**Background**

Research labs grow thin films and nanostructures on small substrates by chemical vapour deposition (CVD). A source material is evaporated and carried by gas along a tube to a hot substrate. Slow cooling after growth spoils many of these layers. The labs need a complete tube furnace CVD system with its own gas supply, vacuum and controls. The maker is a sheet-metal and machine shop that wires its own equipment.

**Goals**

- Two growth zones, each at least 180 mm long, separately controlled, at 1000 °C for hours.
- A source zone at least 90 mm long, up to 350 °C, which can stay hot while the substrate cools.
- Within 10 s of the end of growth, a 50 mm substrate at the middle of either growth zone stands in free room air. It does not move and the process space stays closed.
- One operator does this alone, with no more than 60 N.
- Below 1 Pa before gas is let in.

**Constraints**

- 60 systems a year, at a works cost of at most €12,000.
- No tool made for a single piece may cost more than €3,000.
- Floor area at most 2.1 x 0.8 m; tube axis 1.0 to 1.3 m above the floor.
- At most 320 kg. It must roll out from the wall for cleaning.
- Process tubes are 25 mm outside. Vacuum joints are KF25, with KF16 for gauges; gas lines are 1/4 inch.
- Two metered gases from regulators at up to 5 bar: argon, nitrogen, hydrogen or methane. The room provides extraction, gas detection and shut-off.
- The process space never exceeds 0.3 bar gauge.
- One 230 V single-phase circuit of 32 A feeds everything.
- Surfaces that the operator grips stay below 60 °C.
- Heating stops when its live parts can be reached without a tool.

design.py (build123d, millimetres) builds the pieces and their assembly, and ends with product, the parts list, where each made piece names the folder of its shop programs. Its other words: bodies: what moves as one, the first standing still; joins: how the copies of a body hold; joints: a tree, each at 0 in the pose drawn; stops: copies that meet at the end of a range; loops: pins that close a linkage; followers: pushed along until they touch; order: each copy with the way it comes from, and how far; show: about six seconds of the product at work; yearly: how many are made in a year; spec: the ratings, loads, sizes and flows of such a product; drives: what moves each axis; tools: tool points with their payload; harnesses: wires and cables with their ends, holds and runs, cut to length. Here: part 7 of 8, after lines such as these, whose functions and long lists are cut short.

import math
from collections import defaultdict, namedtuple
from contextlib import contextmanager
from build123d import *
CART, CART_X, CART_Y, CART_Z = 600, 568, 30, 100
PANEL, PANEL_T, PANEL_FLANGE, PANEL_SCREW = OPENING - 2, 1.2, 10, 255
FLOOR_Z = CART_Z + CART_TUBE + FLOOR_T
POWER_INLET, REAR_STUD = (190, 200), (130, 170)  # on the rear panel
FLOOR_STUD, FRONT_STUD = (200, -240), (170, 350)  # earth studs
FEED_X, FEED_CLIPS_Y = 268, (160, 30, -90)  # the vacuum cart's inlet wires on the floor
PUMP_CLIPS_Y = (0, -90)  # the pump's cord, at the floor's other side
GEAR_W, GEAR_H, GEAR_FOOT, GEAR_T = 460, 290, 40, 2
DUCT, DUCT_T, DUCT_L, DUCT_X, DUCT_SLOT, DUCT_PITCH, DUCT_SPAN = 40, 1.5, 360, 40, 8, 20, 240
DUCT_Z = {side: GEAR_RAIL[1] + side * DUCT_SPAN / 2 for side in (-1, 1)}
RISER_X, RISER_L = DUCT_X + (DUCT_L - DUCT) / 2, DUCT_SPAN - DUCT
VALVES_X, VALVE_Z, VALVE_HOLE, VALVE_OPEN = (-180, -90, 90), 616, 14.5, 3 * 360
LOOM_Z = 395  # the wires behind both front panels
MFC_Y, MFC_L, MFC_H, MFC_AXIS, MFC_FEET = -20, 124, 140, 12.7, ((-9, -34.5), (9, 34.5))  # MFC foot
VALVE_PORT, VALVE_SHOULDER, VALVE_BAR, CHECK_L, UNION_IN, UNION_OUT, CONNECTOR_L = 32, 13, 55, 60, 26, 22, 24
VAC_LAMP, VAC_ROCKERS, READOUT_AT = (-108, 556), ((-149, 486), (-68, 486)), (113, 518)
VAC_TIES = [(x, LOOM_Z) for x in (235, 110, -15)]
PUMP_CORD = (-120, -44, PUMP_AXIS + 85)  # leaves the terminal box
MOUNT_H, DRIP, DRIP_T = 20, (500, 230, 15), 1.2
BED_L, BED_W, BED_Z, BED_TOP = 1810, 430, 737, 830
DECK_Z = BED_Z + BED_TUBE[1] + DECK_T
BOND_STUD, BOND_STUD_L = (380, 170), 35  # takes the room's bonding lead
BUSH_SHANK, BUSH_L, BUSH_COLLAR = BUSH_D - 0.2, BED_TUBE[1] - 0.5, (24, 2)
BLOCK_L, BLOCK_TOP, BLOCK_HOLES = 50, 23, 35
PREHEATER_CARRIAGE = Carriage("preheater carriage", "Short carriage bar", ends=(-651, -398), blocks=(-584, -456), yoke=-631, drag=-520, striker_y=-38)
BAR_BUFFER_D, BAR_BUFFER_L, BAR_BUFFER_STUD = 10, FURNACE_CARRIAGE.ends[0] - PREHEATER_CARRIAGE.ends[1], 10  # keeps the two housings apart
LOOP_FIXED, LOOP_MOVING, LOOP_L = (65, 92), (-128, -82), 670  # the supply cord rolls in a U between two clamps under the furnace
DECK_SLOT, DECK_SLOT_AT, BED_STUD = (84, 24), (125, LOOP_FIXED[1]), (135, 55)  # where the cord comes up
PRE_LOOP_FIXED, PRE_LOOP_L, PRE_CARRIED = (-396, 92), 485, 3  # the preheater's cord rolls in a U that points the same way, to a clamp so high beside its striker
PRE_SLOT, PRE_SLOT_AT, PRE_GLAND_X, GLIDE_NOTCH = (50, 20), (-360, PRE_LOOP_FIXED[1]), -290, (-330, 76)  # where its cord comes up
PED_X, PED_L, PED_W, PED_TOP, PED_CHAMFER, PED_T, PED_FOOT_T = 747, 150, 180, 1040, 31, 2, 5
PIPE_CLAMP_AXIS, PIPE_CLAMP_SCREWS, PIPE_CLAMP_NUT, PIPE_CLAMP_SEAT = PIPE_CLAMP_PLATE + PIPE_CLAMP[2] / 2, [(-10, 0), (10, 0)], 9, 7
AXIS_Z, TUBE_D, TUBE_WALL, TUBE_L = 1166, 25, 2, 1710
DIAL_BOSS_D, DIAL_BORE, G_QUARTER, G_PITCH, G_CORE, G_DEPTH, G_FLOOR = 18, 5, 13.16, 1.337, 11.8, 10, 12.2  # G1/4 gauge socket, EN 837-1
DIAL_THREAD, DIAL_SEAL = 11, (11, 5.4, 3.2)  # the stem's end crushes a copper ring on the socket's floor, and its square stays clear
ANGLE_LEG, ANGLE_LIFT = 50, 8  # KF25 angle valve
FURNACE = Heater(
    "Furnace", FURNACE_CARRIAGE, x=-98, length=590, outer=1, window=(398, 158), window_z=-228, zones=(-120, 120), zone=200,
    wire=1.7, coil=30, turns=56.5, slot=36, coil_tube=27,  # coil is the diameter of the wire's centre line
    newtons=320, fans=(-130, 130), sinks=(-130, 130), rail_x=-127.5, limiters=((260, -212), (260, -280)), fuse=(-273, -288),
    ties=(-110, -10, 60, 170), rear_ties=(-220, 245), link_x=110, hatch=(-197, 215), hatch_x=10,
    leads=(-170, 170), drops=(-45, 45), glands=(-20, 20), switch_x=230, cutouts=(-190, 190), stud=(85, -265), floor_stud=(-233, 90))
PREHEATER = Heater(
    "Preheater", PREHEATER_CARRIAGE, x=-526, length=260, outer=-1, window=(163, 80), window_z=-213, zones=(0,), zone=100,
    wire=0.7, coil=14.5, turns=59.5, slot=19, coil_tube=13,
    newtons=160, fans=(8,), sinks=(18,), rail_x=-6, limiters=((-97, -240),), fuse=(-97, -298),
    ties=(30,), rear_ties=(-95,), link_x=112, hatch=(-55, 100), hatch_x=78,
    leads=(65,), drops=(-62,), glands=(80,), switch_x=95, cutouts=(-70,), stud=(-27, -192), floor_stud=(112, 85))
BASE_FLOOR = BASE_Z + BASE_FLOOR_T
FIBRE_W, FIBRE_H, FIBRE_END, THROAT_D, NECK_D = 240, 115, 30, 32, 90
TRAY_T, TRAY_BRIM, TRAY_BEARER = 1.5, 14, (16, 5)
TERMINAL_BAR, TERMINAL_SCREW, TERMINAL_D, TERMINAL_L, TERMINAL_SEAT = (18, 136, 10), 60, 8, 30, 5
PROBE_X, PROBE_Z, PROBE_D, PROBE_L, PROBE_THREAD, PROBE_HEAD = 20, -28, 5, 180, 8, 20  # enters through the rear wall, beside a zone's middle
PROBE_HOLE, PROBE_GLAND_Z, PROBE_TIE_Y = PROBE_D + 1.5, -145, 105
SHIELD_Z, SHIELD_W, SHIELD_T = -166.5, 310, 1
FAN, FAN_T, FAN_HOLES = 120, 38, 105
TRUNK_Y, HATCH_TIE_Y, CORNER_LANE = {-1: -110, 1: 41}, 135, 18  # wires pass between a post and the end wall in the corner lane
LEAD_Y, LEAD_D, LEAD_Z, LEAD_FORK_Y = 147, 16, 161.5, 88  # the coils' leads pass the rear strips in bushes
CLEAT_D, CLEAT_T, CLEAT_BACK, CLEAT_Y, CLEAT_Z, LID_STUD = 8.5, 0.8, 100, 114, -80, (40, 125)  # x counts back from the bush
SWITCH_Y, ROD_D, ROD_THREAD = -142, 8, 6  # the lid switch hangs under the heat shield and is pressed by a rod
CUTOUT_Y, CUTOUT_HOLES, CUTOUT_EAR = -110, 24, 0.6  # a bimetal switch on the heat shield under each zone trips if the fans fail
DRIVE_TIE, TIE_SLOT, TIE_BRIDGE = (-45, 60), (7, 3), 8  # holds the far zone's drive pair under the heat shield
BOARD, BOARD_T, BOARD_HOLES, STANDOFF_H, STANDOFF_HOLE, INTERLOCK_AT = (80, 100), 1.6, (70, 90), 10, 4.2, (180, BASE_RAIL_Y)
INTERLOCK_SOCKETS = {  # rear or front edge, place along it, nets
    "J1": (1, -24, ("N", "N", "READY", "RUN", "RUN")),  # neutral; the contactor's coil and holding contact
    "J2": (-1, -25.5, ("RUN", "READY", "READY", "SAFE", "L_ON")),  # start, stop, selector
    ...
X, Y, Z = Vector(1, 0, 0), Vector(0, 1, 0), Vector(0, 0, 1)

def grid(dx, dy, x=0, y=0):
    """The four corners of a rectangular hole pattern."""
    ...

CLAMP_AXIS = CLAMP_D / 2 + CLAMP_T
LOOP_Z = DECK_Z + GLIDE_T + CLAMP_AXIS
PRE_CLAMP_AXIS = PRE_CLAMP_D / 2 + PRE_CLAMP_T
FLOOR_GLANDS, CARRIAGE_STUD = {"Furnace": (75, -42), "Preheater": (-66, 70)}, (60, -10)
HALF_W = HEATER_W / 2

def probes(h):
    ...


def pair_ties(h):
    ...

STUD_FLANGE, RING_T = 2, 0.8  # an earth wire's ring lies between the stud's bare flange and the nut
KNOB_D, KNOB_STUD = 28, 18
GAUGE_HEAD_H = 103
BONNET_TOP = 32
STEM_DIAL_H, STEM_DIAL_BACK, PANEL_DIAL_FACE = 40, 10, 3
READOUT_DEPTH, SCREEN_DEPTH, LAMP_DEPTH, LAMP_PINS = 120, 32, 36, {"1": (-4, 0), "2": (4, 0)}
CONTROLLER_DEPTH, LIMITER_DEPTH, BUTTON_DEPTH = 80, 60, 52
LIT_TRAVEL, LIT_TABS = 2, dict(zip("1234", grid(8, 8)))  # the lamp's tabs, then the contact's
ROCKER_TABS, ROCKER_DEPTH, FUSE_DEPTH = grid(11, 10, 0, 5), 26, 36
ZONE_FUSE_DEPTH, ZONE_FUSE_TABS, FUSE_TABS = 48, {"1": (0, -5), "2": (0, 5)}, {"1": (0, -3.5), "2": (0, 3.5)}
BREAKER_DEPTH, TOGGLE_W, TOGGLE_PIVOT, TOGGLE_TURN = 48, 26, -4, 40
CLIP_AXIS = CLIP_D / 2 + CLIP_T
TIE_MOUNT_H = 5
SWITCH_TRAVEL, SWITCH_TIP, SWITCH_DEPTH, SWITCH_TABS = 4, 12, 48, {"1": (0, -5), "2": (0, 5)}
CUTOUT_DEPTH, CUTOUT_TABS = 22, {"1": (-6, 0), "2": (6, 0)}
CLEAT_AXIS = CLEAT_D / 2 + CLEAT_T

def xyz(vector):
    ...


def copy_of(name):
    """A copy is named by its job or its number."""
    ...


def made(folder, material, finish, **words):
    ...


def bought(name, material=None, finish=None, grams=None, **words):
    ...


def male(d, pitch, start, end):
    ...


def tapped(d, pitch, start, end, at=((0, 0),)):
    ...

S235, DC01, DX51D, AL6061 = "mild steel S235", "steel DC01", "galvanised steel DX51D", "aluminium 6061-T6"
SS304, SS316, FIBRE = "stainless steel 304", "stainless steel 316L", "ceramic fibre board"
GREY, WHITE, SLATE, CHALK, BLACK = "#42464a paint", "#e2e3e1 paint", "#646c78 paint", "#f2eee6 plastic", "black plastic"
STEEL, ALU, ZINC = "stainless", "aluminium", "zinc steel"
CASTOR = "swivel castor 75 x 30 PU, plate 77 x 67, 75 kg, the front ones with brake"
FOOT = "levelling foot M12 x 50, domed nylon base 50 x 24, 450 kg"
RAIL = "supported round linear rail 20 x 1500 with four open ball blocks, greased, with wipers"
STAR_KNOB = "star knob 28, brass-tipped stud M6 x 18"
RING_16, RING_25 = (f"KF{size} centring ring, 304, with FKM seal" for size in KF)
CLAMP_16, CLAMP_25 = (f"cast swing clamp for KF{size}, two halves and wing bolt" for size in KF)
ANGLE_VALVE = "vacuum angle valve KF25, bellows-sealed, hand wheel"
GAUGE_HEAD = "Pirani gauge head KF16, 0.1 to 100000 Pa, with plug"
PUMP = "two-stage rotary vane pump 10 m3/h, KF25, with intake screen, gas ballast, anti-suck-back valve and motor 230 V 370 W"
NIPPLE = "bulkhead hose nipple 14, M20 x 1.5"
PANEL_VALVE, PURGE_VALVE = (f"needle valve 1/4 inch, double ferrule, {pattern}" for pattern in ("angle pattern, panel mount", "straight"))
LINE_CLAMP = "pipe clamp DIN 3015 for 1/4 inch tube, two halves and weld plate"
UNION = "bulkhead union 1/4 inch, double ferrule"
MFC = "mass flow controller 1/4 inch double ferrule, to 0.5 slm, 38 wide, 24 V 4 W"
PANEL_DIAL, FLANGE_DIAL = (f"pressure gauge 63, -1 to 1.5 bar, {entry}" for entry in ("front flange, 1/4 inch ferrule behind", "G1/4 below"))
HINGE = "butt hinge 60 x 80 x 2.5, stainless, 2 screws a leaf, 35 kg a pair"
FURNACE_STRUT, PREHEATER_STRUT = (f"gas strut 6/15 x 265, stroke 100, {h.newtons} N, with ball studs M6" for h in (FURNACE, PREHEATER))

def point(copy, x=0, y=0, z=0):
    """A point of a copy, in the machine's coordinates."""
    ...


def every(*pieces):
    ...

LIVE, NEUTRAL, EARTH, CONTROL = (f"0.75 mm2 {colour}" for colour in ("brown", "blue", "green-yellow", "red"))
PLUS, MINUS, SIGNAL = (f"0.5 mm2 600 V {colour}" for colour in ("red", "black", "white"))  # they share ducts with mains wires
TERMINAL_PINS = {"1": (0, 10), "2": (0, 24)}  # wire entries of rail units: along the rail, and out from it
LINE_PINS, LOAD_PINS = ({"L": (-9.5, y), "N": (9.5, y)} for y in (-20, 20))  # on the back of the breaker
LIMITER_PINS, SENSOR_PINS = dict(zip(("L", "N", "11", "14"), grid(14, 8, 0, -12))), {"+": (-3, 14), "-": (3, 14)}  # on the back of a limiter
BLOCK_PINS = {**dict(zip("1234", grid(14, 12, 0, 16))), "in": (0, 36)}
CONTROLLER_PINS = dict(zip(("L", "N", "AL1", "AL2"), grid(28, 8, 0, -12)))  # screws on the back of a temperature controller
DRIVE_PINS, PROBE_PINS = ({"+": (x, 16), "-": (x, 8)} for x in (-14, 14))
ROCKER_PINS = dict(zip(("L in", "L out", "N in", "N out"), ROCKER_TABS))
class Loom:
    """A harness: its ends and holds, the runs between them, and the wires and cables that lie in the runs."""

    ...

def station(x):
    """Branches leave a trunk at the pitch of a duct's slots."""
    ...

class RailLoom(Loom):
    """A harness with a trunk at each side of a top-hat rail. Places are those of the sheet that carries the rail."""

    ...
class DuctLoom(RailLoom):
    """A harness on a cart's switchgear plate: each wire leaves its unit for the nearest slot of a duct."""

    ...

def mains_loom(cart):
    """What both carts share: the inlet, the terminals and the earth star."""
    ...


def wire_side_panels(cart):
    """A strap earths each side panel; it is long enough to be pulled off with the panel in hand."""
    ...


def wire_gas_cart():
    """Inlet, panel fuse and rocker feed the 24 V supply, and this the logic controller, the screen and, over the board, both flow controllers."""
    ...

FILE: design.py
def wire_vacuum_cart():
    """The pump hangs on motor breaker and contactor. One rocker pulls the contactor, whose own contact lights the lamp; the other feeds the readout."""
    loom, front = mains_loom("vacuum")
    origin, turn = Vector(CART_X, CART_Y), Vector(loom.ends["inlet"]["at"]) - Y * 29
    rear = loom.fork("rear", turn + X * 50, X)
    clips = [loom.clip(f"feed clip {k + 1}") for k in range(len(FEED_CLIPS_Y))]
    loom.dress("inlet", turn, rear)
    loom.dress("rear stud", origin + (POWER_INLET[0] + 30, CART / 2 - 6, REAR_STUD[1]), turn + (30, 4, 0), rear)
    loom.dress(rear, (origin.X + FEED_X, turn.Y, turn.Z), origin + (FEED_X, FEED_CLIPS_Y[0] + 25, FLOOR_Z + CLIP_AXIS), *clips, loom.spot(FEED_X, DUCT_Z[-1]), "lower corner")
    loom.dress("lower corner", loom.spot(GEAR_W / 2 + 5, DUCT_Z[-1] - 8, 30), origin + (GEAR_W / 2 + 5, FLOOR_STUD[1] + 45, FLOOR_Z + 8), "frame stud")
    loom.dress("lower corner", loom.fork("upper corner", loom.spot(RISER_X, DUCT_Z[1]), X), **{"in": copy_of("vacuum riser")})
    for side, (first, second, coil, contact) in ((1, ("1", "3", "A1", "13")), (-1, ("2", "4", "A2", "14"))):
        poles = {first: (-14, 45), second: (0, 45)}
        loom.unit("breaker", side, poles)
        loom.unit("contactor", side, {coil: (14, 20), contact: (14, 45), **(poles if side > 0 else {})})
        loom.unit("fuse", side, {first: (0, 20)})
        for job in ("control L", "control N"):
            loom.unit(job, side)
        loom.trunk(side, last=[f"{loom.SIDES[side]} corner"])
    for name in ("pump switch", "readout switch"):
        loom.back(name, name, "spade 6.3", ROCKER_PINS, ROCKER_DEPTH)
    loom.back("lamp", "pump lamp", "ferrule", LAMP_PINS, LAMP_DEPTH)
    loom.back("readout", "Vacuum readout-1", "ferrule", {"L": (-30, -30), "N": (-20, -30)}, READOUT_DEPTH)
    first, second, third = (loom.tie(f"vacuum front tie {k + 1}", 9.5) for k in range(len(VAC_TIES)))
    stud, readout, switches = (loom.fork(name, front(x, LOOM_Z, back), X) for name, x, back in (("by stud", FRONT_STUD[0] + 20, 11), ("by readout", 60, 11), ("by switches", -55, 25)))
    loom.dress("upper corner", loom.spot(FEED_X - 8, DUCT_Z[1]), Vector(loom.holds[first]["at"]) + X * 25, first, cover="spiral")
    loom.dress(first, stud, second, readout, third, switches)
    loom.dress(stud, "front stud")
    loom.dress(readout, front(45, LOOM_Z + 10, 50), front(READOUT_AT[0] - 25, READOUT_AT[1] - 60, READOUT_DEPTH + 25), front(READOUT_AT[0] - 25, READOUT_AT[1] - 30, READOUT_DEPTH + 25), "readout")
    for name, (x, z) in zip(("pump switch", "readout switch", "lamp"), (*VAC_ROCKERS, VAC_LAMP)):
        loom.dress(switches, front(x, LOOM_Z + 15, 70), front(x, z, 70), name)
    loom.lay(LIVE, 3.2, ("L", "inlet.L", "L lower.1"), ("L", "L lower.2", "breaker lower.2"), ("L motor", "breaker upper.1", "contactor upper.1"))
    loom.lay(NEUTRAL, 3.2, ("N", "inlet.N", "N lower.1"), ("N", "N lower.2", "breaker lower.4"), ("N motor", "breaker upper.3", "contactor upper.3"))
    loom.lay(LIVE, 0.2, ("L", "L upper.1", "fuse upper.1"))
    loom.lay(CONTROL, 0.2, ("L control", "fuse lower.2", "control L lower.1"), ("L control", "control L lower.2", "contactor lower.14"),
             ("L control", "control L upper.1", "pump switch.L in"), ("L control", "control L upper.2", "readout switch.L in"),
             ("L coil", "pump switch.L out", "contactor upper.A1"), ("L lamp", "contactor upper.13", "lamp.1"), ("L readout", "readout switch.L out", "readout.L"))
    loom.lay(NEUTRAL, 0.2, ("N", "N upper.1", "control N upper.1"), ("N", "control N upper.2", "pump switch.N in"), ("N", "N upper.2", "readout switch.N in"),
             ("N", "control N lower.1", "lamp.2"), ("N coil", "pump switch.N out", "contactor lower.A2"), ("N readout", "readout switch.N out", "readout.N"))

    loom = DuctLoom("Pump cord", "vacuum", "pump clip 2")
    loom.plug("motor", "Vacuum pump-1", "lead", PUMP_CORD, -Y)
    loom.unit("contactor", -1, {"2": (-14, 45), "4": (0, 45)})
    loom.unit("pump PE", -1)
    loom.ends["jacket"] = {"by": "strip", "at": xyz(loom.spot(DUCT_X - DUCT_L / 2 + 30, DUCT_Z[-1])), "along": xyz(X)}
    clips = [loom.clip(f"pump clip {k + 1}") for k in range(len(PUMP_CLIPS_Y))]
    motor, floor = Vector(loom.ends["motor"]["at"]), Vector(loom.holds[clips[0]]["at"])
    loom.dress("motor", motor - Y * 45, (floor.X, motor.Y - 45, motor.Z - 40), (floor.X, motor.Y - 45, floor.Z), *clips, loom.spot(-FEED_X, DUCT_Z[-1]), "jacket")
    loom.trunk(-1, first=["jacket"])
    loom.cable("3x0.75 cable", 5.7, "motor", "jacket", cores=[["L pump", "1", "1", "brown", 3], ["N pump", "2", "2", "blue", 3], ["PE", "3", "3", "green-yellow", 0]])
    loom.lay(LIVE, 3, ("L pump", "jacket.1", "contactor lower.2"))
    loom.lay(NEUTRAL, 3, ("N pump", "jacket.2", "contactor lower.4"))
    loom.lay(EARTH, 0, ("PE", "jacket.3", "pump PE lower.1"))

    loom = Loom("Gauge lead", "@vacuum rear")
    loom.plug("readout", "Vacuum readout-1", "pluggable 3.81 4", (25, 25, -READOUT_DEPTH), -Z, fitted_in_place=True)
    loom.ends["head"] = {"on": "Gauge head-1", "drawn": "Gauge head plug-1", "by": "M12 4", "at": point("Gauge head-1", z=GAUGE_HEAD_H), "out": xyz(Z.rotate(Axis.Y, 30)), "after": "Gauge head-1"}
    gland, tie = loom.gland("gauge gland", 4), loom.tie("gauge tie 1", 4.5, after="Gauge head-1")
    out, foot, head = Vector(loom.holds[gland]["at"]), Vector(loom.holds[tie]["at"]), Vector(loom.ends["head"]["at"])
    loom.run("readout", 500, gland, 575, out + (15, 55, 25), out + (75, -25, 150), foot + (12, 90, -130), foot - Z * 30, tie)
    loom.dress(tie, foot + Z * 25, (head.X + 66, 0, PED_TOP), *[head + (x, 0, z) for x, z in ((58, -40), (50, 5), (30, 22), (10, 17))], "head")
    colours = {"FIL+": "brown", "FIL-": "white", "REF+": "blue", "REF-": "black"}
    loom.cable("4x0.14 cable", 4.5, "readout", "head", cores=[[net, str(pin), str(pin), colour, 0.1] for pin, (net, colour) in enumerate(colours.items(), 1)])


class BaseLoom(RailLoom):
    """The harness in a heater's base: both trunks are tied to the floor, and a link joins them beside the rail."""

    SIDES = {1: "rear", -1: "front"}

    def __init__(self, h, thick):
        owner = h.name.lower()
        super().__init__(f"{h.name} base", f"{owner} relay {len(h.zones)}", owner, Pos(h.x, 0, AXIS_Z + BASE_FLOOR), TRUNK_Y, TIE_MOUNT_H + thick / 2)
        for side, name in self.SIDES.items():
            self.stops[side] = {x: self.tie(f"{owner} {name} tie {k}", thick) for k, x in enumerate(h.ties, 1)}
            self.drops[side][h.link_x].append([self.tie(f"{owner} link tie 1", thick - 2)])
        self.stops[1] |= {x: self.tie(f"{owner} mains tie {k}", thick) for k, x in enumerate(h.rear_ties, 1)}
        self.corner = h.outer * (h.length / 2 - CORNER_LANE)
        self.stud("fascia stud", f"{owner} fascia stud", -Z)
        x, y, z = self.local("fascia stud")
        self.branch(-1, self.spot(x, TRUNK_Y[-1], z - 32), self.spot(x, y + 4, z - 32), "fascia stud")
        self.back("lid switch", f"{owner} lid switch", "spade 6.3", SWITCH_TABS, SWITCH_DEPTH, after=f"@{owner} shield")
        self.branch(-1, self.spot(h.switch_x, SWITCH_Y, 50), "lid switch")
        for k, x in enumerate(h.cutouts, 1):
            self.back(f"cut-out {k}", f"{owner} cut-out {k}", "spade 6.3", CUTOUT_TABS, CUTOUT_DEPTH, after=f"@{owner} shield")
            self.branch(-1, self.spot(x, CUTOUT_Y, 50), f"cut-out {k}")
            self.relay(f"relay {k}", f"{owner} relay {k}", "1", "2")
            turn = self.local(f"relay {k}") + Vector(self.ends[f"relay {k}"]["out"]) * 38
            self.drops[1][station(turn.X)].append([self.spot(turn.X, turn.Y - 40), self.spot(*turn), f"relay {k}"])
            self.in_corner(f"limiter {k}", "ferrule", LIMITER_PINS, LIMITER_DEPTH, 24)
            self.on_fascia(f"controller {k}", "fork M3", CONTROLLER_PINS, CONTROLLER_DEPTH)
        tie = self.tie(f"{owner} hatch tie 1", 5)
        self.stud("hatch stud", f"{owner} hatch stud", -Z)
        self.drops[1][h.hatch_x].append([tie])
        self.run(tie, 130, self.spot(h.hatch_x, HATCH_TIE_Y + 25, 50), "hatch stud")
        for k, x in enumerate(h.fans, 1):
            side = math.copysign(1, h.hatch_x - x)
            self.plug(f"fan {k}", f"{owner} fan {k}", "spade 2.8", (side * (FAN - 1) / 2, 0, FAN_T / 2), X * side, Z, pitch=8)
            self.run(tie, 150 if h is FURNACE else 125, f"fan {k}", cover="sleeve")

    def lead(self, side, end):
        """A branch that comes at its end square."""
        stiff = "fork" in self.ends[end]["by"] or end.startswith("contactor") or "fuse" in end
        turn = self.local(end) + Vector(self.ends[end]["out"]) * (38 if stiff else 24)
        self.branch(side, *[self.spot(turn.X, turn.Y, turn.Z - 30)] * (turn.Z > 60 and abs(turn.Y - TRUNK_Y[side]) > 20), self.spot(*turn), end)

    def unit(self, job, side, pins=TERMINAL_PINS):
        self.lead(side, super().unit(job, side, pins))

    def on_fascia(self, job, by, pins, depth):
        self.back(job, f"{self.owner} {job}", by, pins, depth)
        self.lead(-1, job)

    def on_rear_wall(self, job, by, pins, depth):
        self.back(job, f"{self.owner} {job}", by, pins, depth)
        self.lead(1, job)

    def in_corner(self, job, by, pins, depth, ahead):
        """A unit in the rear wall whose wires go round the post in front of it."""
        self.back(job, f"{self.owner} {job}", by, pins, depth)
        x, y, z = self.local(job) - Y * ahead
        self.drops[1][self.corner].append([self.spot(self.corner, y - 40), self.spot(self.corner, y - 10, z), self.spot(x, y, z), job])

    def close(self):
        for side in self.SIDES:
            self.trunk(side)
        self.lay("1.5 mm2 flex green-yellow", 0, ("PE", "PE front.1", "fascia stud.1"))
        self.lay(EARTH, 0, ("PE", "PE rear.2", "hatch stud.1"))


def contactor_pins(*poles, out=45):
    """Entries of the four-pole contactor, which has two at each pole; 0 stands for the coil and 5 for the holding contact."""
    return {str(pole): {0: (-16.5, 20), 5: (16.5, 20)}.get(pole, (11 * pole - 27.5, out)) for pole in poles}


def wire_supply():
    """230 V, 22.3 A: the cord comes up through the bed's deck and rolls in a U under the carriage to the breaker; a wire beside it earths the bed."""
    loom, floor = Loom("Supply cord", "furnace last stop"), Vector(point("furnace gland"))
    outer, inner = loom.gland("furnace bed gland", 8), loom.gland("furnace gland", 8)
    start = Vector(point("furnace bed gland"))
    loom.ends["mains"] = {"by": "open", "at": xyz(start + Y * 70), "out": xyz(-Y)}
    loom.ends["jacket"] = {"by": "strip", "at": xyz(floor + Z * 36), "along": xyz(Z), "body": "carriage"}
    fixed, moving = (loom.grip(f"{name} clamp", CLAMP_AXIS, Y) for name in ("fixed", "moving"))
    (x0, y0), (x1, y1) = LOOP_FIXED, LOOP_MOVING
    bend = Pos((x0 + x1 - LOOP_L + math.pi * (y0 - y1) / 2) / 2, (y0 + y1) / 2, LOOP_Z)
    loom.stud("bed stud", "bed stud", -X)
    loom.stud("carriage stud", "carriage stud", -X)
    loom.run("mains", 62, outer, 255, start - Y * 60, (*DECK_SLOT_AT, DECK_Z), fixed)
    loom.run(fixed, LOOP_L, *[(bend * Rot(0, 0, angle) * Pos(0, (y0 - y1) / 2)).position for angle in range(0, 181, 30)], moving, cover="braid")
    loom.run(moving, 150, inner, 28, "jacket")
    loom.run("bed stud", 75, fixed)
    loom.run(moving, 125, "carriage stud")
    loom.back("breaker", "furnace breaker", "ferrule", LINE_PINS, BREAKER_DEPTH)
    loom.entries("PE", "furnace PE", 1, {"in": BLOCK_PINS["in"]})
    fork = loom.fork("cores", (FURNACE.x - 130, TRUNK_Y[1] - 5, floor.Z + 80), X)
    loom.dress("jacket", floor + Z * 80, (floor.X, TRUNK_Y[1] - 5, floor.Z + 80), fork)
    loom.descend(fork, "PE")
    x, _, z = loom.ends["breaker"]["at"]
    loom.dress(fork, (x, TRUNK_Y[1] - 5, z), "breaker")
    loom.cable("3x6 mm2 chain cable", 11.8, "mains", "jacket", cores=[["L supply", "1", "1", "brown", 22.3], ["N supply", "2", "2", "blue", 22.3], ["PE", "3", "3", "green-yellow", 0]])
    loom.lay("6 mm2 brown", 22.3, ("L supply", "jacket.1", "breaker.L"))
    loom.lay("6 mm2 blue", 22.3, ("N supply", "jacket.2", "breaker.N"))
    loom.lay("6 mm2 green-yellow", 0, ("PE", "jacket.3", "PE.in"))
    loom.lay("2.5 mm2 flex green-yellow", 0, ("PE", "carriage stud.1", "bed stud.1"))

    for pole, colour, y in (("L", "brown", TRUNK_Y[1] - 4), ("N", "blue", TRUNK_Y[1] + 6)):
        loom = Loom(f"Breaker link {pole}", "furnace last stop")
        loom.back("breaker", "furnace breaker", "ferrule", {pole: LOAD_PINS[pole]}, BREAKER_DEPTH)
        loom.entries("block", f"furnace {pole}", 1, {"in": BLOCK_PINS["in"]})
        loom.dress("breaker", *[(end["at"][0], y, end["at"][2]) for end in loom.ends.values()], "block")
        loom.lay(f"6 mm2 {colour}", 22.3, (pole, f"breaker.{pole}", "block.in"))

    loom = Loom("Furnace earth link", "furnace last stop")
    loom.entries("block", "furnace PE", 1, {"3": BLOCK_PINS["3"]})
    loom.stud("floor stud", "furnace floor stud", (X - Y).normalized())
    loom.run("block", 115, "floor stud")
    loom.lay("6 mm2 flex green-yellow", 0, ("PE", "block.3", "floor stud.1"))


def wire_furnace():
    """Each zone has a fuse, two poles of the contactor and a solid state relay. The selector feeds the interlock board, and this the
    controllers, limiters and fans; lid switch, cut-outs, limiters, alarm contacts, stop, and start with its holding contact lie in the contactor's coil circuit."""
    loom = BaseLoom(FURNACE, 9)
    for side in loom.SIDES:
        loom.unit("contactor", side, contactor_pins(*range(6)))
        for job in ("N", "PE", *["L"] * (side > 0)):
            loom.unit(job, side, BLOCK_PINS)
    for k in (1, 2):
        loom.on_fascia(f"lamp {k}", "ferrule", LAMP_PINS, LAMP_DEPTH)
        loom.on_rear_wall(f"fuse {k}", "spade 6.3", ZONE_FUSE_TABS, ZONE_FUSE_DEPTH)
    loom.on_rear_wall("control fuse", "spade 4.8", FUSE_TABS, FUSE_DEPTH)
    for job in ("selector", "stop button", "start button"):
        loom.on_fascia(job, "ferrule", LAMP_PINS, BUTTON_DEPTH)
    for ref, (side, x, _) in INTERLOCK_SOCKETS.items():
        loom.ends[ref] = {"board": "Interlock board-1", "ref": ref, "keyed": "coding pins"}
        loom.drops[side][station(INTERLOCK_AT[0] + x)].append([ref])
    loom.close()

    for k in (1, 2):
        live, neutral = 2 * k - 1, 2 * k
        loom.lay("2.5 mm2 brown", 10.9, ("L", f"L rear.{k}", f"fuse {k}.1"), (f"L fused {k}", f"fuse {k}.2", f"contactor front.{live}"),
                 (f"L zone {k}", f"contactor rear.{live}", f"relay {k}.1"))
        loom.lay("2.5 mm2 blue", 10.9, ("N", f"N front.{k}", f"contactor front.{neutral}"))
        loom.lay("1.5 mm2 black", 0.02, (f"Furnace heat {k}", f"relay {k}.2", f"lamp {k}.1"))
        loom.lay("1.5 mm2 blue", 0.02, (f"Furnace zone {k} return", f"contactor rear.{neutral}", f"lamp {k}.2"))  # the lamp lies across the coils, behind both poles
        loom.lay(CONTROL, 0.02, ("L_ON", f"controller {k}.L", f"limiter {k}.L"))
        loom.lay(NEUTRAL, 0.02, ("N", f"controller {k}.N", f"limiter {k}.N"))
    loom.lay("2.5 mm2 brown", 0.5, ("L", "L rear.3", "control fuse.1"))
    loom.lay(CONTROL, 0.5, ("L control", "control fuse.2", "selector.1"))
    loom.lay(CONTROL, 0.1, ("furnace lid shut", "lid switch.2", "cut-out 2.1"), ("zone 2 cool", "cut-out 2.2", "cut-out 1.1"),
             ("zone 1 cool", "cut-out 1.2", "limiter 1.11"), ("zone 1 under its limit", "limiter 1.14", "limiter 2.11"))
    far_ends = {
        "J1": ("N rear.1", "contactor rear.0", "contactor front.5", "contactor rear.5", "contactor front.0"),
        "J2": ("start button.2", "start button.1", "stop button.2", "stop button.1", "selector.2"),
        **{f"J{k + 2}": [f"controller {k}.{pin}" for pin in CONTROLLER_PINS] for k in (1, 2)},
        "J5": ("lid switch.1", "limiter 2.14"),
        "J6": ("fan 1.1", "fan 2.1", "fan 1.2", "fan 2.2"),
    }
    for ref, ends in far_ends.items():
        for pin, (net, end) in enumerate(zip(INTERLOCK_SOCKETS[ref][2], ends), 1):
            loom.lay(NEUTRAL if net == "N" else CONTROL, 0.1, (net, f"{ref}.{pin}", end))


def wire_preheater_cord(loom):
    """230 V, 3.7 A: the cord comes up through the bed's deck, rolls in a U under the carriage and enters by the floor."""
    outer, inner = loom.gland("preheater bed gland", 8), loom.gland("preheater gland", 8)
    fixed, moving = (loom.grip(f"preheater {name} clamp", PRE_CLAMP_AXIS, Y) for name in ("fixed", "moving"))
    start, floor = Vector(point(outer)), Vector(point(inner))
    (x0, y0), (x1, y1, z1) = PRE_LOOP_FIXED, loom.holds[moving]["at"]
    bend = Pos((x0 + x1 - PRE_LOOP_L + math.pi * (y0 - y1) / 2) / 2, (y0 + y1) / 2, z1)
    loom.ends["mains"] = {"by": "open", "at": xyz(start + Y * 70), "out": xyz(-Y)}
    loom.ends["jacket"] = {"by": "strip", "at": xyz(floor + Z * 36), "along": xyz(Z), "body": PREHEATER_CARRIAGE.body}
    loom.run("mains", 62, outer, 245, start - Y * 60, (PRE_SLOT_AT[0] + 30, y0, BED_Z - 10), (*PRE_SLOT_AT, DECK_Z), fixed)
    loom.run(fixed, PRE_LOOP_L, *[(bend * Rot(0, 0, angle) * Pos(0, (y0 - y1) / 2)).position for angle in range(0, 181, 30)], moving)
    loom.run(moving, 138, (floor.X, (floor.Y + y1) / 2, z1 + 16), inner, 28, "jacket")
    x, y = FLOOR_GLANDS[PREHEATER.name]
    loom.branch(1, loom.spot(x, TRUNK_Y[1], 65), loom.spot(x, y, 65), "jacket")
    loom.cable("3x1 mm2 chain cable", 6.3, "mains", "jacket", cores=[["L", "1", "1", "brown", 3.7], ["N", "2", "2", "blue", 3.7], ["PE", "3", "3", "green-yellow", 0]])
    loom.lay("1 mm2 brown", 3.7, ("L", "jacket.1", "fuse.1"))
    loom.lay("1 mm2 blue", 3.7, ("N", "jacket.2", "switch.N in"))
    loom.lay("1 mm2 green-yellow", 0, ("PE", "jacket.3", "PE rear.in"))


def wire_preheater():
    """The rocker switches everything. The green button pulls the contactor in, and this holds itself until the controller's alarm contact,
    the limiter, the lid switch or the cut-out opens."""
    loom = BaseLoom(PREHEATER, 8)
    for side in loom.SIDES:
        loom.unit("contactor", side, contactor_pins(0, 1, 2, 5))
        for job in ("L", "N", "PE"):
            loom.unit(job, side, BLOCK_PINS)
    loom.on_fascia("switch", "spade 6.3", ROCKER_PINS, ROCKER_DEPTH)
    loom.on_fascia("start", "spade 2.8", LIT_TABS, LAMP_DEPTH)
    loom.in_corner("fuse", "spade 4.8", FUSE_TABS, FUSE_DEPTH, 38)
    wire_preheater_cord(loom)
    loom.stud("floor stud", "preheater floor stud", -Y)
    loom.drops[1][PREHEATER.link_x].append(["floor stud"])
    loom.close()
    loom.lay(LIVE, 3.7, ("L fused", "fuse.2", "switch.L in"), ("L on", "switch.L out", "L front.in"), ("L on", "L front.1", "contactor front.1"),
             ("L zone", "contactor rear.1", "relay 1.1"))
    loom.lay(NEUTRAL, 3.7, ("N on", "switch.N out", "N front.in"), ("N on", "N front.1", "contactor front.2"))
    loom.lay(CONTROL, 0.1, ("L on", "L front.2", "controller 1.L"), ("L on", "L front.3", "controller 1.AL1"), ("L on", "L front.4", "limiter 1.L"),
             ("no alarm", "controller 1.AL2", "limiter 1.11"), ("under the limit", "limiter 1.14", "lid switch.1"), ("lid shut", "lid switch.2", "cut-out 1.1"),
             ("ready", "cut-out 1.2", "contactor front.5"), ("ready", "contactor front.5", "start.3"),
             ("run", "start.4", "contactor front.0"), ("run", "contactor front.0", "contactor rear.5"),
             ("L on", "L rear.1", "fan 1.1"), ("Preheater heat 1", "relay 1.2", "start.1"))
    loom.lay(NEUTRAL, 0.1, ("N on", "N front.2", "controller 1.N"), ("N on", "N front.4", "limiter 1.N"),
             ("N on", "N rear.1", "contactor rear.0"), ("N on", "N rear.2", "fan 1.2"))
    loom.lay(EARTH, 0, ("PE", "PE rear.1", "floor stud.1"))
    loom.lay(NEUTRAL, 0.02, ("Preheater zone 1 return", "contactor rear.2", "start.2"))  # the lamp lies across the coils, behind both poles

def wire_zone(h, k):
    """Relay, three lower coils, three upper coils and contactor lie in series; the first zone's leads take the lid's earth with them."""
    name, zone, origin = h.name.lower(), f"{h.name} zone {k}", Vector(h.x, 0, AXIS_Z)
    lead_x, drop_x, hinged = h.leads[k - 1], h.drops[k - 1], copy_of(f"{name} hinge")
    loom = Loom(f"{zone} leads", f"{name} lower link")
    behind_tray = loom.fork("behind the tray", origin + (drop_x, LEAD_Y, -LEAD_Z), Y)
    forks = {"lower": loom.fork("under the tray", origin + (drop_x, LEAD_FORK_Y, -LEAD_Z), Y), "upper": loom.fork("over the tray", origin + (lead_x, LEAD_FORK_Y, LEAD_Z - 12), Z)}
    for half, up, first, aside in (("lower", -1, k - 1, -40), ("upper", 1, len(h.zones) - k, 25)):
        for end, number in (("in", 3), ("out", 6)):
            loom.plug(f"{half} {end}", f"{name} {half} terminal {6 * first + number}", "screw", (0, 0, -TERMINAL_L), -Z, **{"after": hinged} if up > 0 else {})
            x, y, _ = Vector(loom.ends[f"{half} {end}"]["at"]) - origin
            way = [(x, LEAD_FORK_Y)] if end == "in" else [(x + aside, LEAD_FORK_Y), (x + aside, y)]
            loom.dress(forks[half], *[origin + (*place, up * LEAD_Z) for place in (*way, (x, y))], f"{half} {end}")
    lower, upper = loom.cleat(f"{name} lower cleat {k}"), loom.cleat(f"{name} upper cleat {k}", after=hinged)
    loom.dress(forks["lower"], behind_tray)
    loom.dress(behind_tray, origin + (drop_x, FIBRE_W / 2 + 8, CLEAT_Z), lower)
    loom.run(lower, 395, *[origin + (x, LEAD_Y, z) for x, z in ((0.85 * lead_x, CLEAT_Z - 40), (lead_x, -40), (lead_x, 80))], upper, cover="white sleeve")
    loom.dress(upper, origin + (lead_x, LEAD_FORK_Y, FIBRE_H + TRAY_T + CLEAT_AXIS), forks["upper"])
    in_base = {"after": f"@{name} lower chamber"}
    loom.relay("relay", f"{name} relay {k}", "2", **in_base)
    loom.entries("contactor", f"{name} contactor", 1, contactor_pins(2 * k, out=57), **in_base)
    fork = loom.fork("in the base", origin + (drop_x, HATCH_TIE_Y, SHIELD_Z - 50), Y)
    loom.dress(behind_tray, *[origin + (drop_x, SHIELD_W / 2 + 15, z) for z in (-LEAD_Z, SHIELD_Z - 50)], fork)
    size, amps = "2.5 mm2 flex nickel-plated mica and glass", 10.9 if h is FURNACE else 3.5  # furnace lead for 450 C
    loom.lay(f"{size} white", amps, (f"{h.name} heat {k}", "relay.2", "lower in.1"), (f"{zone} middle", "lower out.1", "upper in.1"), (f"{zone} return", "upper out.1", f"contactor.{2 * k}"))
    if k == 1:
        loom.entries("PE", f"{name} PE", 1, {"4": BLOCK_PINS["4"]}, **in_base)
        loom.stud("lid stud", f"{name} lid stud", X * math.copysign(1, lead_x), after=hinged)
        loom.dress(forks["upper"], origin + (lead_x, LEAD_Y, LID_STUD[1] + 20), origin + (lead_x, HALF_W - 8, LID_STUD[1]), "lid stud")
        loom.lay(f"{size} green-yellow", 0, ("PE", "PE.4", "lid stud.1"))
    for end in ("relay", "contactor", *["PE"] * (k == 1)):
        loom.descend(fork, end, 42)

    loom = Loom(f"{zone} drive", f"{name} relay {len(h.zones)}")
    loom.back("controller", f"{name} controller {k}", "fork M3", DRIVE_PINS, CONTROLLER_DEPTH)
    loom.relay("relay", f"{name} relay {k}", "3", "4")
    (x0, _, z0), (x1, y1, z1) = (end["at"] for end in loom.ends.values())
    far = abs(x1 - x0) > h.zone / 2
    x1, lane = x1 + 34 * loom.ends["relay"]["out"][0], DRIVE_TIE[1]
    loom.dress("controller", (x0, lane, z0), *[loom.shield_tie(h, DRIVE_TIE, X)] if far else [], (x1, lane, z0), (x1, lane, z1), (x1, y1, z1), "relay", cover="twisted")
    loom.lay(PLUS, 0.02, (f"{zone} drive +", "controller.+", "relay.3"))
    loom.lay(MINUS, 0.02, (f"{zone} drive -", "controller.-", "relay.4"))

    loom = Loom(f"{zone} thermocouple", f"{name} relay {len(h.zones)}")
    probe, (probe_x, _), x = f"{name} probe {k}", probes(h)[k - 1], h.glands[k - 1]
    loom.plug("probe", probe, "M12 4", (0, 0, -PROBE_HEAD), -Z, exit=xyz(-Z), after=copy_of(probe), keyed="numbered sleeve")
    loom.back("controller", f"{name} controller {k}", "screw", PROBE_PINS, CONTROLLER_DEPTH)
    loom.back("limiter", f"{name} limiter {k}", "ferrule", SENSOR_PINS, LIMITER_DEPTH)
    loom.ends["jacket"] = {"by": "strip", "at": xyz(origin + (x, PROBE_TIE_Y - 25, SHIELD_Z - 5)), "along": xyz(-Y), "body": h.carriage.body}
    gland, tie = loom.gland(f"{name} probe gland {k}", 4), loom.shield_tie(h, (x, PROBE_TIE_Y), Y)
    fork = loom.fork("pairs", origin + (x, PROBE_TIE_Y - 45, SHIELD_Z - 10), Y)
    loom.dress("probe", *[origin + (u, HALF_W + PROBE_HEAD + 35, z) for u, z in ((probe_x, PROBE_Z - 50), (x, PROBE_GLAND_Z))], gland)
    loom.dress(gland, *[origin + (x, SHIELD_W / 2 + y, z) for y, z in ((12, PROBE_GLAND_Z), (12, SHIELD_Z - 28), (-20, SHIELD_Z - 28))], tie, "jacket")
    loom.dress("jacket", fork)
    loom.descend(fork, "controller")
    tie, turn = loom.shield_tie(h, pair_ties(h)[k - 1], X, "limiter's pair"), Vector(loom.ends["limiter"]["at"]) - Y * 24
    held = Vector(loom.holds[tie]["at"])
    lane = held + X * (h.outer * (35 - 10 * k))
    loom.dress(fork, (h.x + x, held.Y, held.Z - 6), tie, lane, (lane.X, turn.Y, turn.Z), turn, "limiter")
    cores = [(f"{zone} {end} K{pole}", f"{end}.{pole}", colour) for end in ("controller", "limiter") for pole, colour in (("+", "green"), ("-", "white"))]
    loom.cable("4x0.22 PTFE type K cable", 4.5, "probe", "jacket", cores=[[net, str(pin), str(pin), colour, 0] for pin, (net, _, colour) in enumerate(cores, 1)])
    for pin, (net, end, colour) in enumerate(cores, 1):
        loom.lay(f"0.22 mm2 PTFE type K {colour}", 0, (net, f"jacket.{pin}", end))


wire_gas_cart()
wire_vacuum_cart()
wire_side_panels("gas")
wire_side_panels("vacuum")
wire_supply()
wire_furnace()
wire_preheater()
wire_zone(FURNACE, 1)
wire_zone(FURNACE, 2)
wire_zone(PREHEATER, 1)

WETTED = every("Process tube", "Inlet flange", "Outlet flange", "Side stub", "Pump stub", "Gauge stub", "Dial boss", "Purge stub", "Vent stub", "Vacuum bulkhead")
GAS_ON = {"outlet valve": VALVE_OPEN, "angle valve": 180 * ANGLE_LIFT}

product = {
    "name": "Sliding split-tube furnace CVD system",
    "yearly": 60,
    "pieces": {
        "Cart post": made("cart_post", S235, GREY),
        "Cart rail": made("cart_rail", S235, GREY),
        "Post cap": made("post_cap", S235, GREY),
        "Panel tab": made("panel_tab", S235, GREY),
        "Top tab": made("top_tab", S235, GREY),
        "Castor pad": made("castor_pad", S235, GREY),
        "Cart floor": made("cart_floor", DC01, GREY),
        "Side panel": made("side_panel", DC01, WHITE),
        "Gas front panel": made("gas_front_panel", DC01, WHITE),
        "Screen pod": made("screen_pod", DC01, WHITE),
        "Gas rear panel": made("gas_rear_panel", DC01, WHITE),
        "Gas top panel": made("gas_top_panel", DC01, WHITE),
        "Vacuum front panel": made("vacuum_front_panel", DC01, WHITE),
        "Vacuum rear panel": made("vacuum_rear_panel", DC01, WHITE),
        "Vacuum top panel": made("vacuum_top_panel", DC01, WHITE),
        "Gear plate": made("gear_plate", DX51D, ZINC),
        "Gas deck": made("gas_deck", DX51D, ZINC),
        "Interface board": made("interface_board", "FR4", "green plastic"),
        "Interlock board": made("interlock_board", "FR4", "green plastic"),
        "Tank shell": made("tank_shell", SS316, STEEL),
        "Tank cap": made("tank_cap", SS316, STEEL),
        "First inlet pipe": made("first_inlet_pipe", SS316, STEEL),
        "Second inlet pipe": made("second_inlet_pipe", SS316, STEEL),
        "Feed pipe": made("feed_pipe", SS316, STEEL),
        "First mix pipe": made("first_mix_pipe", SS316, STEEL),
        "Second mix pipe": made("second_mix_pipe", SS316, STEEL),
        "Riser pipe": made("riser_pipe", SS316, STEEL),
        "Dial pipe": made("dial_pipe", SS316, STEEL),
        "Outlet pipe": made("outlet_pipe", SS316, STEEL),
        "Delivery pipe": made("delivery_pipe", SS316, STEEL),
        "Branch pipe": made("branch_pipe", SS316, STEEL),
        "Vent pipe": made("vent_pipe", SS316, STEEL),
        "Gas line": made("gas_line", SS316, STEEL),
        "Purge stub": made("purge_stub", SS316, STEEL),
        "Vent stub": made("vent_stub", SS316, STEEL),
        "Tank strap": made("tank_strap", SS304, STEEL),
        "Lid stay": made("lid_stay", SS304, STEEL),
        "Stay bush": made("stay_bush", "brass C360", "brass"),
        "Drip tray": made("drip_tray", SS304, STEEL),
        "Vacuum bulkhead": made("vacuum_bulkhead", SS304, STEEL),
        "Bulkhead plate": made("bulkhead_plate", SS304, STEEL),
        "Bed beam": made("bed_beam", S235, GREY),
        "Bed cross tube": made("bed_cross_tube", S235, GREY),
        "Bed deck": made("bed_deck", S235, GREY),
        "Pedestal foot": made("pedestal_foot", S235, GREY),
        "Foot bush": made("foot_bush", S235, GREY, threads=tapped(12, 1.75, -BUSH_COLLAR[1], BUSH_L)),
        "Bed lug": made("bed_lug", S235, GREY),
        "Bed bracket": made("bed_bracket", S235, GREY),
        "Bed cover": made("bed_cover", DC01, GREY),
        "Cover bar": made("cover_bar", S235, GREY),
        "Gland plate": made("gland_plate", S235, GREY),
        "Bed end plate": made("bed_end_plate", DC01, GREY),
        "Cord tray": made("cord_tray", SS304, STEEL),
        "Preheater cord tray": made("preheater_cord_tray", SS304, STEEL),
        "Cord carrier": made("cord_carrier", S235, GREY),
        "Pedestal shell": made("pedestal_shell", DC01, GREY),
        "Pedestal cap": made("pedestal_cap", DC01, GREY),
        "Pedestal cover": made("pedestal_cover", DC01, GREY),
        "Bracket hood": made("bracket_hood", DC01, GREY),
        "Bracket back": made("bracket_back", DC01, GREY),
        "Carriage bar": made("carriage_bar", AL6061, ALU),
        "Short carriage bar": made("short_carriage_bar", AL6061, ALU),
        "Drag shoe": made("drag_shoe", "acetal (POM)", BLACK),
        "Drag spring": made("drag_spring", SS304, STEEL),
        "End stop": made("end_stop", AL6061, ALU),
        "Striker": made("striker", AL6061, ALU),
        "Set stop": made("set_stop", AL6061, ALU),
        "Shield post": made("shield_post", AL6061, ALU),
        "Collar half": made("collar_half", AL6061, GREY),
        "Heat sink": made("heat_sink", "aluminium 6063-T6", ALU),
        "Process tube": made("process_tube", "quartz glass", "clear"),
        "Sample boat": made("sample_boat", "ceramic Al2O3", CHALK),
        "Inlet flange": made("inlet_flange", SS304, STEEL),
        "Outlet flange": made("outlet_flange", SS304, STEEL),
        "Seal gland": made("seal_gland", SS304, STEEL),
        "Seal spacer": made("seal_spacer", SS304, STEEL),
        "Flange saddle": made("flange_saddle", SS304, STEEL),
        "Side stub": made("side_stub", SS304, STEEL),
        "Pump stub": made("pump_stub", SS304, STEEL),
        "Gauge stub": made("gauge_stub", SS304, STEEL),
        "Dial boss": made("dial_boss", SS304, STEEL, threads=tapped(G_QUARTER, G_PITCH, 0, -G_DEPTH)),
        "Tray bearer": made("tray_bearer", SS304, STEEL),
        "Furnace hinge angle": made("furnace_hinge_angle", S235, WHITE),
        "Preheater hinge angle": made("preheater_hinge_angle", S235, WHITE),
        "Furnace floor": made("furnace_floor", DC01, WHITE),
        "Furnace front wall": made("furnace_front_wall", DC01, WHITE),
        "Furnace rear wall": made("furnace_rear_wall", DC01, WHITE),
        "Furnace outer wall": made("furnace_outer_wall", DC01, WHITE),
        "Furnace inner wall": made("furnace_inner_wall", DC01, WHITE),
        "Furnace hatch": made("furnace_hatch", DC01, WHITE),
        "Furnace lid shell": made("furnace_lid_shell", DC01, WHITE),
        "Furnace lid outer end": made("furnace_lid_outer_end", DC01, WHITE),
        "Furnace vent plate": made("furnace_vent_plate", DC01, WHITE),
        "Furnace baffle": made("furnace_baffle", DX51D, ZINC),
        "Furnace fascia": made("furnace_fascia", DC01, SLATE),
        "Furnace heat shield": made("furnace_heat_shield", DX51D, ZINC),
        "Furnace tray": made("furnace_tray", SS304, STEEL),
        "Furnace front strip": made("furnace_front_strip", SS304, STEEL),
        "Furnace rear strip": made("furnace_rear_strip", SS304, STEEL),
        "Furnace lower chamber": made("furnace_lower_chamber", FIBRE, CHALK),
        "Furnace upper chamber": made("furnace_upper_chamber", FIBRE, CHALK),
        "Furnace coil": made("furnace_coil", "kanthal FeCrAl", "steel"),
        "Furnace coil tube": made("furnace_coil_tube", "ceramic Al2O3", CHALK),
        "Furnace lead-out": made("furnace_lead_out", "kanthal FeCrAl", "steel"),
        "Preheater floor": made("preheater_floor", DC01, WHITE),
        "Preheater front wall": made("preheater_front_wall", DC01, WHITE),
        "Preheater rear wall": made("preheater_rear_wall", DC01, WHITE),
        "Preheater outer wall": made("preheater_outer_wall", DC01, WHITE),
        "Preheater inner wall": made("preheater_inner_wall", DC01, WHITE),
        "Preheater hatch": made("preheater_hatch", DC01, WHITE),
        "Preheater lid shell": made("preheater_lid_shell", DC01, WHITE),
        "Preheater lid outer end": made("preheater_lid_outer_end", DC01, WHITE),
        "Preheater vent plate": made("preheater_vent_plate", DC01, WHITE),
        "Preheater baffle": made("preheater_baffle", DX51D, ZINC),
        "Preheater fascia": made("preheater_fascia", DC01, SLATE),
        "Preheater heat shield": made("preheater_heat_shield", DX51D, ZINC),
        "Preheater tray": made("preheater_tray", SS304, STEEL),
        "Preheater front strip": made("preheater_front_strip", SS304, STEEL),
        "Preheater rear strip": made("preheater_rear_strip", SS304, STEEL),
        "Preheater lower chamber": made("preheater_lower_chamber", FIBRE, CHALK),
        "Preheater upper chamber": made("preheater_upper_chamber", FIBRE, CHALK),
        "Preheater coil": made("preheater_coil", "kanthal FeCrAl", "steel"),
        "Preheater coil tube": made("preheater_coil_tube", "ceramic Al2O3", CHALK),
        "Preheater lead-out": made("preheater_lead_out", "kanthal FeCrAl", "steel"),
        "Lid inner end": made("lid_inner_end", DC01, WHITE),
        "Coil rib": made("coil_rib", "ceramic Al2O3", CHALK),
        "Chamber end": made("chamber_end", FIBRE, CHALK),
        "Neck half": made("neck_half", FIBRE, CHALK),
        "Neck sleeve": made("neck_sleeve", FIBRE, CHALK),
        "Bridge sleeve": made("bridge_sleeve", FIBRE, CHALK),
        "Tube plug": made("tube_plug", FIBRE, CHALK),
        "Plug wire": made("plug_wire", SS304, STEEL),
        "Terminal bar": made("terminal_bar", "ceramic steatite", CHALK),
        "Coil link": made("coil_link", "nickel alloy 200", STEEL),
        "Switch rod": made("switch_rod", SS304, STEEL),
        "Rod guide": made("rod_guide", SS304, STEEL),
        "Lid doubler": made("lid_doubler", S235, WHITE),
        "Base doubler": made("base_doubler", S235, WHITE),
        "Cross bar": made("cross_bar", AL6061, ALU),
        "Socket screw M4x12": bought("ISO4762 M4x12", SS304, STEEL, 1.9),
        "Socket screw M5x10": bought("ISO4762 M5x10", SS304, STEEL, 2.7),
        "Socket screw M5x20": bought("ISO4762 M5x20"),
        "Socket screw M6x12": bought("ISO4762 M6x12", SS304, STEEL, 5.1),
        "Socket screw M6x16": bought("ISO4762 M6x16"),
        "Socket screw M6x20": bought("ISO4762 M6x20"),
        "Countersunk screw M5x16": bought("ISO10642 M5x16"),
        "Pan screw M3x6": bought("ISO7045 M3x6"),
        "Pan screw M4x6": bought("ISO7045 M4x6"),
        "Pan screw M4x8": bought("ISO7045 M4x8"),
        "Serrated screw M4x8": bought("pan head screw M4 x 8, serrated under the head", "zinc steel", ZINC, 1.7, threads=[male(4, 0.7, 0, -8)]),
        "Serrated tapping screw": bought("pan head tapping screw 3.5 x 9.5, serrated under the head", "zinc steel", ZINC, 1.1, threads=[male(3.5, -1.3, 0, -9.5)]),
        "Pan screw M4x10": bought("ISO7045 M4x10"),
        "Pan screw M5x10": bought("ISO7045 M5x10"),
        "Pan screw M5x12": bought("ISO7045 M5x12"),
        "Tapping screw 2.9x9.5": bought("TAPPING 2.9x9.5"),
        "Tapping screw 3.5x9.5": bought("TAPPING 3.5x9.5"),
        "Tapping screw 3.5x16": bought("TAPPING 3.5x16"),
        "Castor bolt": bought("ISO4017 M6x8"),
        "Bolt M8x20": bought("ISO4017 M8x20"),
        "Weld nut M8": bought("hexagon weld nut DIN 929 M8", S235, "steel", 6, threads=tapped(8, 1.25, -0.9, 6.5)),
        "Foot lock nut": bought("ISO4035 M12"),
        "Washer M5": bought("ISO7089 M5"),
        "Washer M6": bought("ISO7089 M6"),
        "Washer M8": bought("ISO7089 M8"),
        "Clinch nut M3": bought("CLINCH M3"),
        "Clinch nut M4": bought("CLINCH M4"),
        "Clinch nut M5": bought("CLINCH M5"),
        "Clinch nut M6": bought("CLINCH M6"),
        "Standoff": bought("STANDOFF M3x10"),
        "Baffle post": bought("STANDOFF M3x8"),
        "Panel standoff": bought("STANDOFF M4x12"),
        "Insulating washer": bought("insulating washer 5.3 x 10 x 2, glass-filled PTFE", "PTFE", "white plastic", 0.25),
        "Tray spacer": bought("hexagon spacer 10 x 45 with stud M5 x 10, stainless", SS304, STEEL, 31, threads=[male(5, 0.8, 0, -10)]),
        "Weld stud": bought("weld stud M4x10", "mild steel S235", ZINC, 1.1, threads=[male(4, 0.7, 1, 10)]),
        "Lid pin": bought("plain weld pin 4 x 32, stainless", SS304, STEEL, 3.3),
        "Bonding stud": bought("earthing weld stud M4x35 with flange 11", "mild steel S235", ZINC, 4.7, threads=[male(4, 0.7, STUD_FLANGE, BOND_STUD_L)]),
        "Earth stud": bought("earthing weld stud M4x8 with flange 11", "mild steel S235", ZINC, 2.3, threads=[male(4, 0.7, STUD_FLANGE, 10)]),
        "Flange nut": bought("serrated flange nut M4", "zinc steel", ZINC, 1.5, threads=tapped(4, 0.7, 0, 4.6)),
        "Flange nut M8": bought("serrated flange nut M8", "zinc steel", ZINC, 7, threads=tapped(8, 1.25, 0, 8)),
        "Earth tab": bought("weld-on earthing tab 6.3 x 0.8, angled", "mild steel S235", ZINC, 0.7),
        "Tube O-ring": bought("ORING 24x4", "silicone", "red rubber", 1.4),
        "Castor plate": bought(CASTOR, "zinc steel", ZINC, 150),
        "Castor fork": bought(CASTOR, "zinc steel", ZINC, 210),
        "Castor brake fork": bought(CASTOR, "zinc steel", ZINC, 290),
        "Castor hub": bought(CASTOR, "PA6", "#c8c8c0 plastic", 80),
        "Castor tyre": bought(CASTOR, "rubber PU", "#9c1c22 plastic", 55),
        "Levelling foot base": bought(FOOT, "PA6-GF30", BLACK, 35),
        "Levelling foot stem": bought(FOOT, "zinc steel", ZINC, 62, threads=[male(12, 1.75, 29, 80)]),
        "Rail support": bought(RAIL, "aluminium 6063-T6", ALU, 1500),
        "Rail shaft": bought(RAIL, "hardened shaft steel", "chrome", 3700),
        "Ball block": bought(RAIL, "aluminium 6061-T6", ALU, 200, threads=tapped(6, 1, BLOCK_TOP, BLOCK_TOP - 13, grid(BLOCK_HOLES, BLOCK_HOLES))),
        "End buffer": bought("rubber stop buffer 20 x 15, stud M6", "rubber NR", "black rubber", 14, threads=[male(6, 1, 0, -15)]),
        "Carriage buffer": bought("rubber buffer 10 x 10 with stud M4 x 10", "rubber NR", "black rubber", 3, threads=[male(4, 0.7, 0, -BAR_BUFFER_STUD)]),
        "Stop knob stud": bought(STAR_KNOB, "zinc steel", ZINC, 11, threads=[male(6, 1, 0, KNOB_STUD)]),
        "Stop knob": bought(STAR_KNOB, "bakelite", BLACK, 9),
        "Cord clamp": bought("rubber-lined steel P-clip 16 mm, 12 wide, M4", "zinc steel", ZINC, 9),
        "KF25 ring": bought(RING_25, "stainless steel 304", STEEL, 7.6),
        "KF25 seal": bought(RING_25, "rubber FKM", "black rubber", 3.8),
        "KF25 clamp half": bought(CLAMP_25, "aluminium", ALU, 30),
        "KF25 clamp bolt": bought(CLAMP_25, "zinc steel", ZINC, 14),
        "KF16 ring": bought(RING_16, "stainless steel 304", STEEL, 4.5),
        "KF16 seal": bought(RING_16, "rubber FKM", "black rubber", 2.6),
        "KF16 clamp half": bought(CLAMP_16, "aluminium", ALU, 23),
        "KF16 clamp bolt": bought(CLAMP_16, "zinc steel", ZINC, 14),
        "KF25 blank": bought("blanking flange for KF25, 304", "stainless steel 304", STEEL, 42),
        "Upper vacuum hose": bought("vacuum bellows hose KF25, 500 long", "stainless steel 304", STEEL, 220, flexible=True),
        "Lower vacuum hose": bought("vacuum bellows hose KF25, 250 long", "stainless steel 304", STEEL, 160, flexible=True),
        "Angle valve body": bought(ANGLE_VALVE, "stainless steel 304", STEEL, 560, threads=tapped(10, 2, 55, 38)),
        "Angle valve spindle": bought(ANGLE_VALVE, "stainless steel 304", BLACK, 150, threads=[male(10, 2, 30, 60)]),
        "Gauge head": bought(GAUGE_HEAD, "stainless steel 304", STEEL, 130),
        "Gauge head plug": bought(GAUGE_HEAD, "bakelite", BLACK, 45),
        "Vacuum pump": bought(PUMP, "aluminium and cast iron", "grey paint", 24500),
        "Vacuum pump rotor": bought(PUMP, "steel C45", "blackened steel", 400),
        "Pump mount": bought("rubber buffer mount 30 x 20 M8, two studs 20 mm", "rubber NR", "black rubber", 50, threads=[male(8, 1.25, 0, -20), male(8, 1.25, MOUNT_H, MOUNT_H + 20)]),
        "Mist filter": bought("oil mist filter KF25, 10 m3/h, hose nozzle 14", "aluminium", ALU, 450),
        "Exhaust nipple": bought(NIPPLE, "stainless steel 304", STEEL, 70, threads=[male(20, 1.5, 0, -10)]),
        "Exhaust nipple nut": bought(NIPPLE, "stainless steel 304", STEEL, 10, threads=tapped(20, 1.5, -PANEL_T, -PANEL_T - 5)),
        "Exhaust hose": bought("oil-resistant hose 14 x 2.5, cut to 212", "rubber NBR", "black rubber", 35),
        "Hose clip": bought("worm-drive hose clip 12 to 22, band 9", "stainless steel 304", STEEL, 11),
        "Panel valve body": bought(PANEL_VALVE, "stainless steel 316", STEEL, 120, threads=tapped(6, 0.75, BONNET_TOP, 5) + [male(14, 1, VALVE_SHOULDER, BONNET_TOP)]),
        "Panel valve stem": bought(PANEL_VALVE, "stainless steel 316", STEEL, 13, threads=[male(6, 0.75, 5, 38)]),
        "Panel valve bar": bought(PANEL_VALVE, "stainless steel 316", STEEL, 23),
        "Purge valve body": bought(PURGE_VALVE, "stainless steel 316", STEEL, 120, threads=tapped(6, 0.75, BONNET_TOP, 5)),
        "Purge valve stem": bought(PURGE_VALVE, "stainless steel 316", STEEL, 13, threads=[male(6, 0.75, 5, 38)]),
        "Purge valve bar": bought(PURGE_VALVE, "stainless steel 316", STEEL, 23),
        "Panel valve nut": bought(PANEL_VALVE, "stainless steel 316", STEEL, 25, threads=tapped(14, 1, VALVE_SHOULDER + PANEL_T, BONNET_TOP)),
        "Bulkhead union": bought(UNION, "stainless steel 316", STEEL, 35, threads=[male(11, 1.27, 0, UNION_OUT - 2)]),
        "Union lock nut": bought(UNION, "stainless steel 316", STEEL, 5, threads=tapped(11, 1.27, 0, 5)),
        "Union cap nut": bought(UNION, "stainless steel 316", STEEL, 9, threads=tapped(11, 1.27, UNION_OUT - 12, UNION_OUT - 2)),
        "Weld connector": bought("weld connector for 1/4 inch tube, double ferrule", "stainless steel 316L", STEEL, 22),
        "Pipe clamp plate": bought(LINE_CLAMP, S235, GREY, 30, threads=tapped(6, 1, 0, PIPE_CLAMP_NUT, PIPE_CLAMP_SCREWS)),
        "Pipe clamp half": bought(LINE_CLAMP, "PA6", BLACK, 10),
        "Relief valve": bought("relief valve 1/4 inch, tube stub to double ferrule, FKM seat, opens at 0.2 bar", "stainless steel 316", STEEL, 72),
        "Tank relief valve": bought("relief valve 1/4 inch, tube stub to double ferrule, FKM seat, opens at 1 bar", "stainless steel 316", STEEL, 72),
        "Union tee": bought("union tee 1/4 inch, double ferrule", "stainless steel 316", STEEL, 65),
        "Check valve": bought("check valve 1/4 inch, tube stub to double ferrule, opens at 0.07 bar", "stainless steel 316", STEEL, 70),
        "Flow controller block": bought(MFC, "stainless steel 316", STEEL, 580, threads=tapped(4, 0.7, 0, 8, MFC_FEET)),
        "Flow controller case": bought(MFC, "aluminium sheet and electronics", "grey paint", 300),
        "Panel dial case": bought(PANEL_DIAL, "stainless steel 304", STEEL, 190),
        "Panel dial face": bought(PANEL_DIAL, "aluminium", "white paint", 6),
        "Panel dial pointer": bought(PANEL_DIAL, "aluminium", "black paint", 0.2),
        "Panel dial gasket": bought(PANEL_DIAL, "rubber NBR", "black rubber", 0.4),
        "Panel dial glass": bought(PANEL_DIAL, "glass", "clear", 12),
        "Flange dial case": bought(FLANGE_DIAL, "stainless steel 304", STEEL, 110),
        "Flange dial face": bought(FLANGE_DIAL, "aluminium", "white paint", 6),
        "Flange dial pointer": bought(FLANGE_DIAL, "aluminium", "black paint", 0.2),
        "Flange dial gasket": bought(FLANGE_DIAL, "rubber NBR", "black rubber", 0.4),
        "Flange dial glass": bought(FLANGE_DIAL, "glass", "clear", 12),
        "Flange dial stem": bought(FLANGE_DIAL, "brass CW617N", "brass", 28, threads=[{"male": True, "d": G_QUARTER, "pitch": G_PITCH, "from": [0, -STEM_DIAL_H, -STEM_DIAL_BACK], "to": [0, -STEM_DIAL_H - DIAL_THREAD, -STEM_DIAL_BACK]}]),
        "Dial seal": bought("sealing ring for G1/4 pressure gauges, 11 x 5.4 x 3.2, soft copper", "copper", "copper", 2),
        "Hinge base leaf": bought(HINGE, "stainless steel 304", STEEL, 72),
        "Hinge lid leaf": bought(HINGE, "stainless steel 304", STEEL, 60),
        "Furnace strut tube": bought(FURNACE_STRUT, "stainless steel 304", STEEL, 72),
        "Furnace strut rod": bought(FURNACE_STRUT, "steel C45", "chrome", 36),
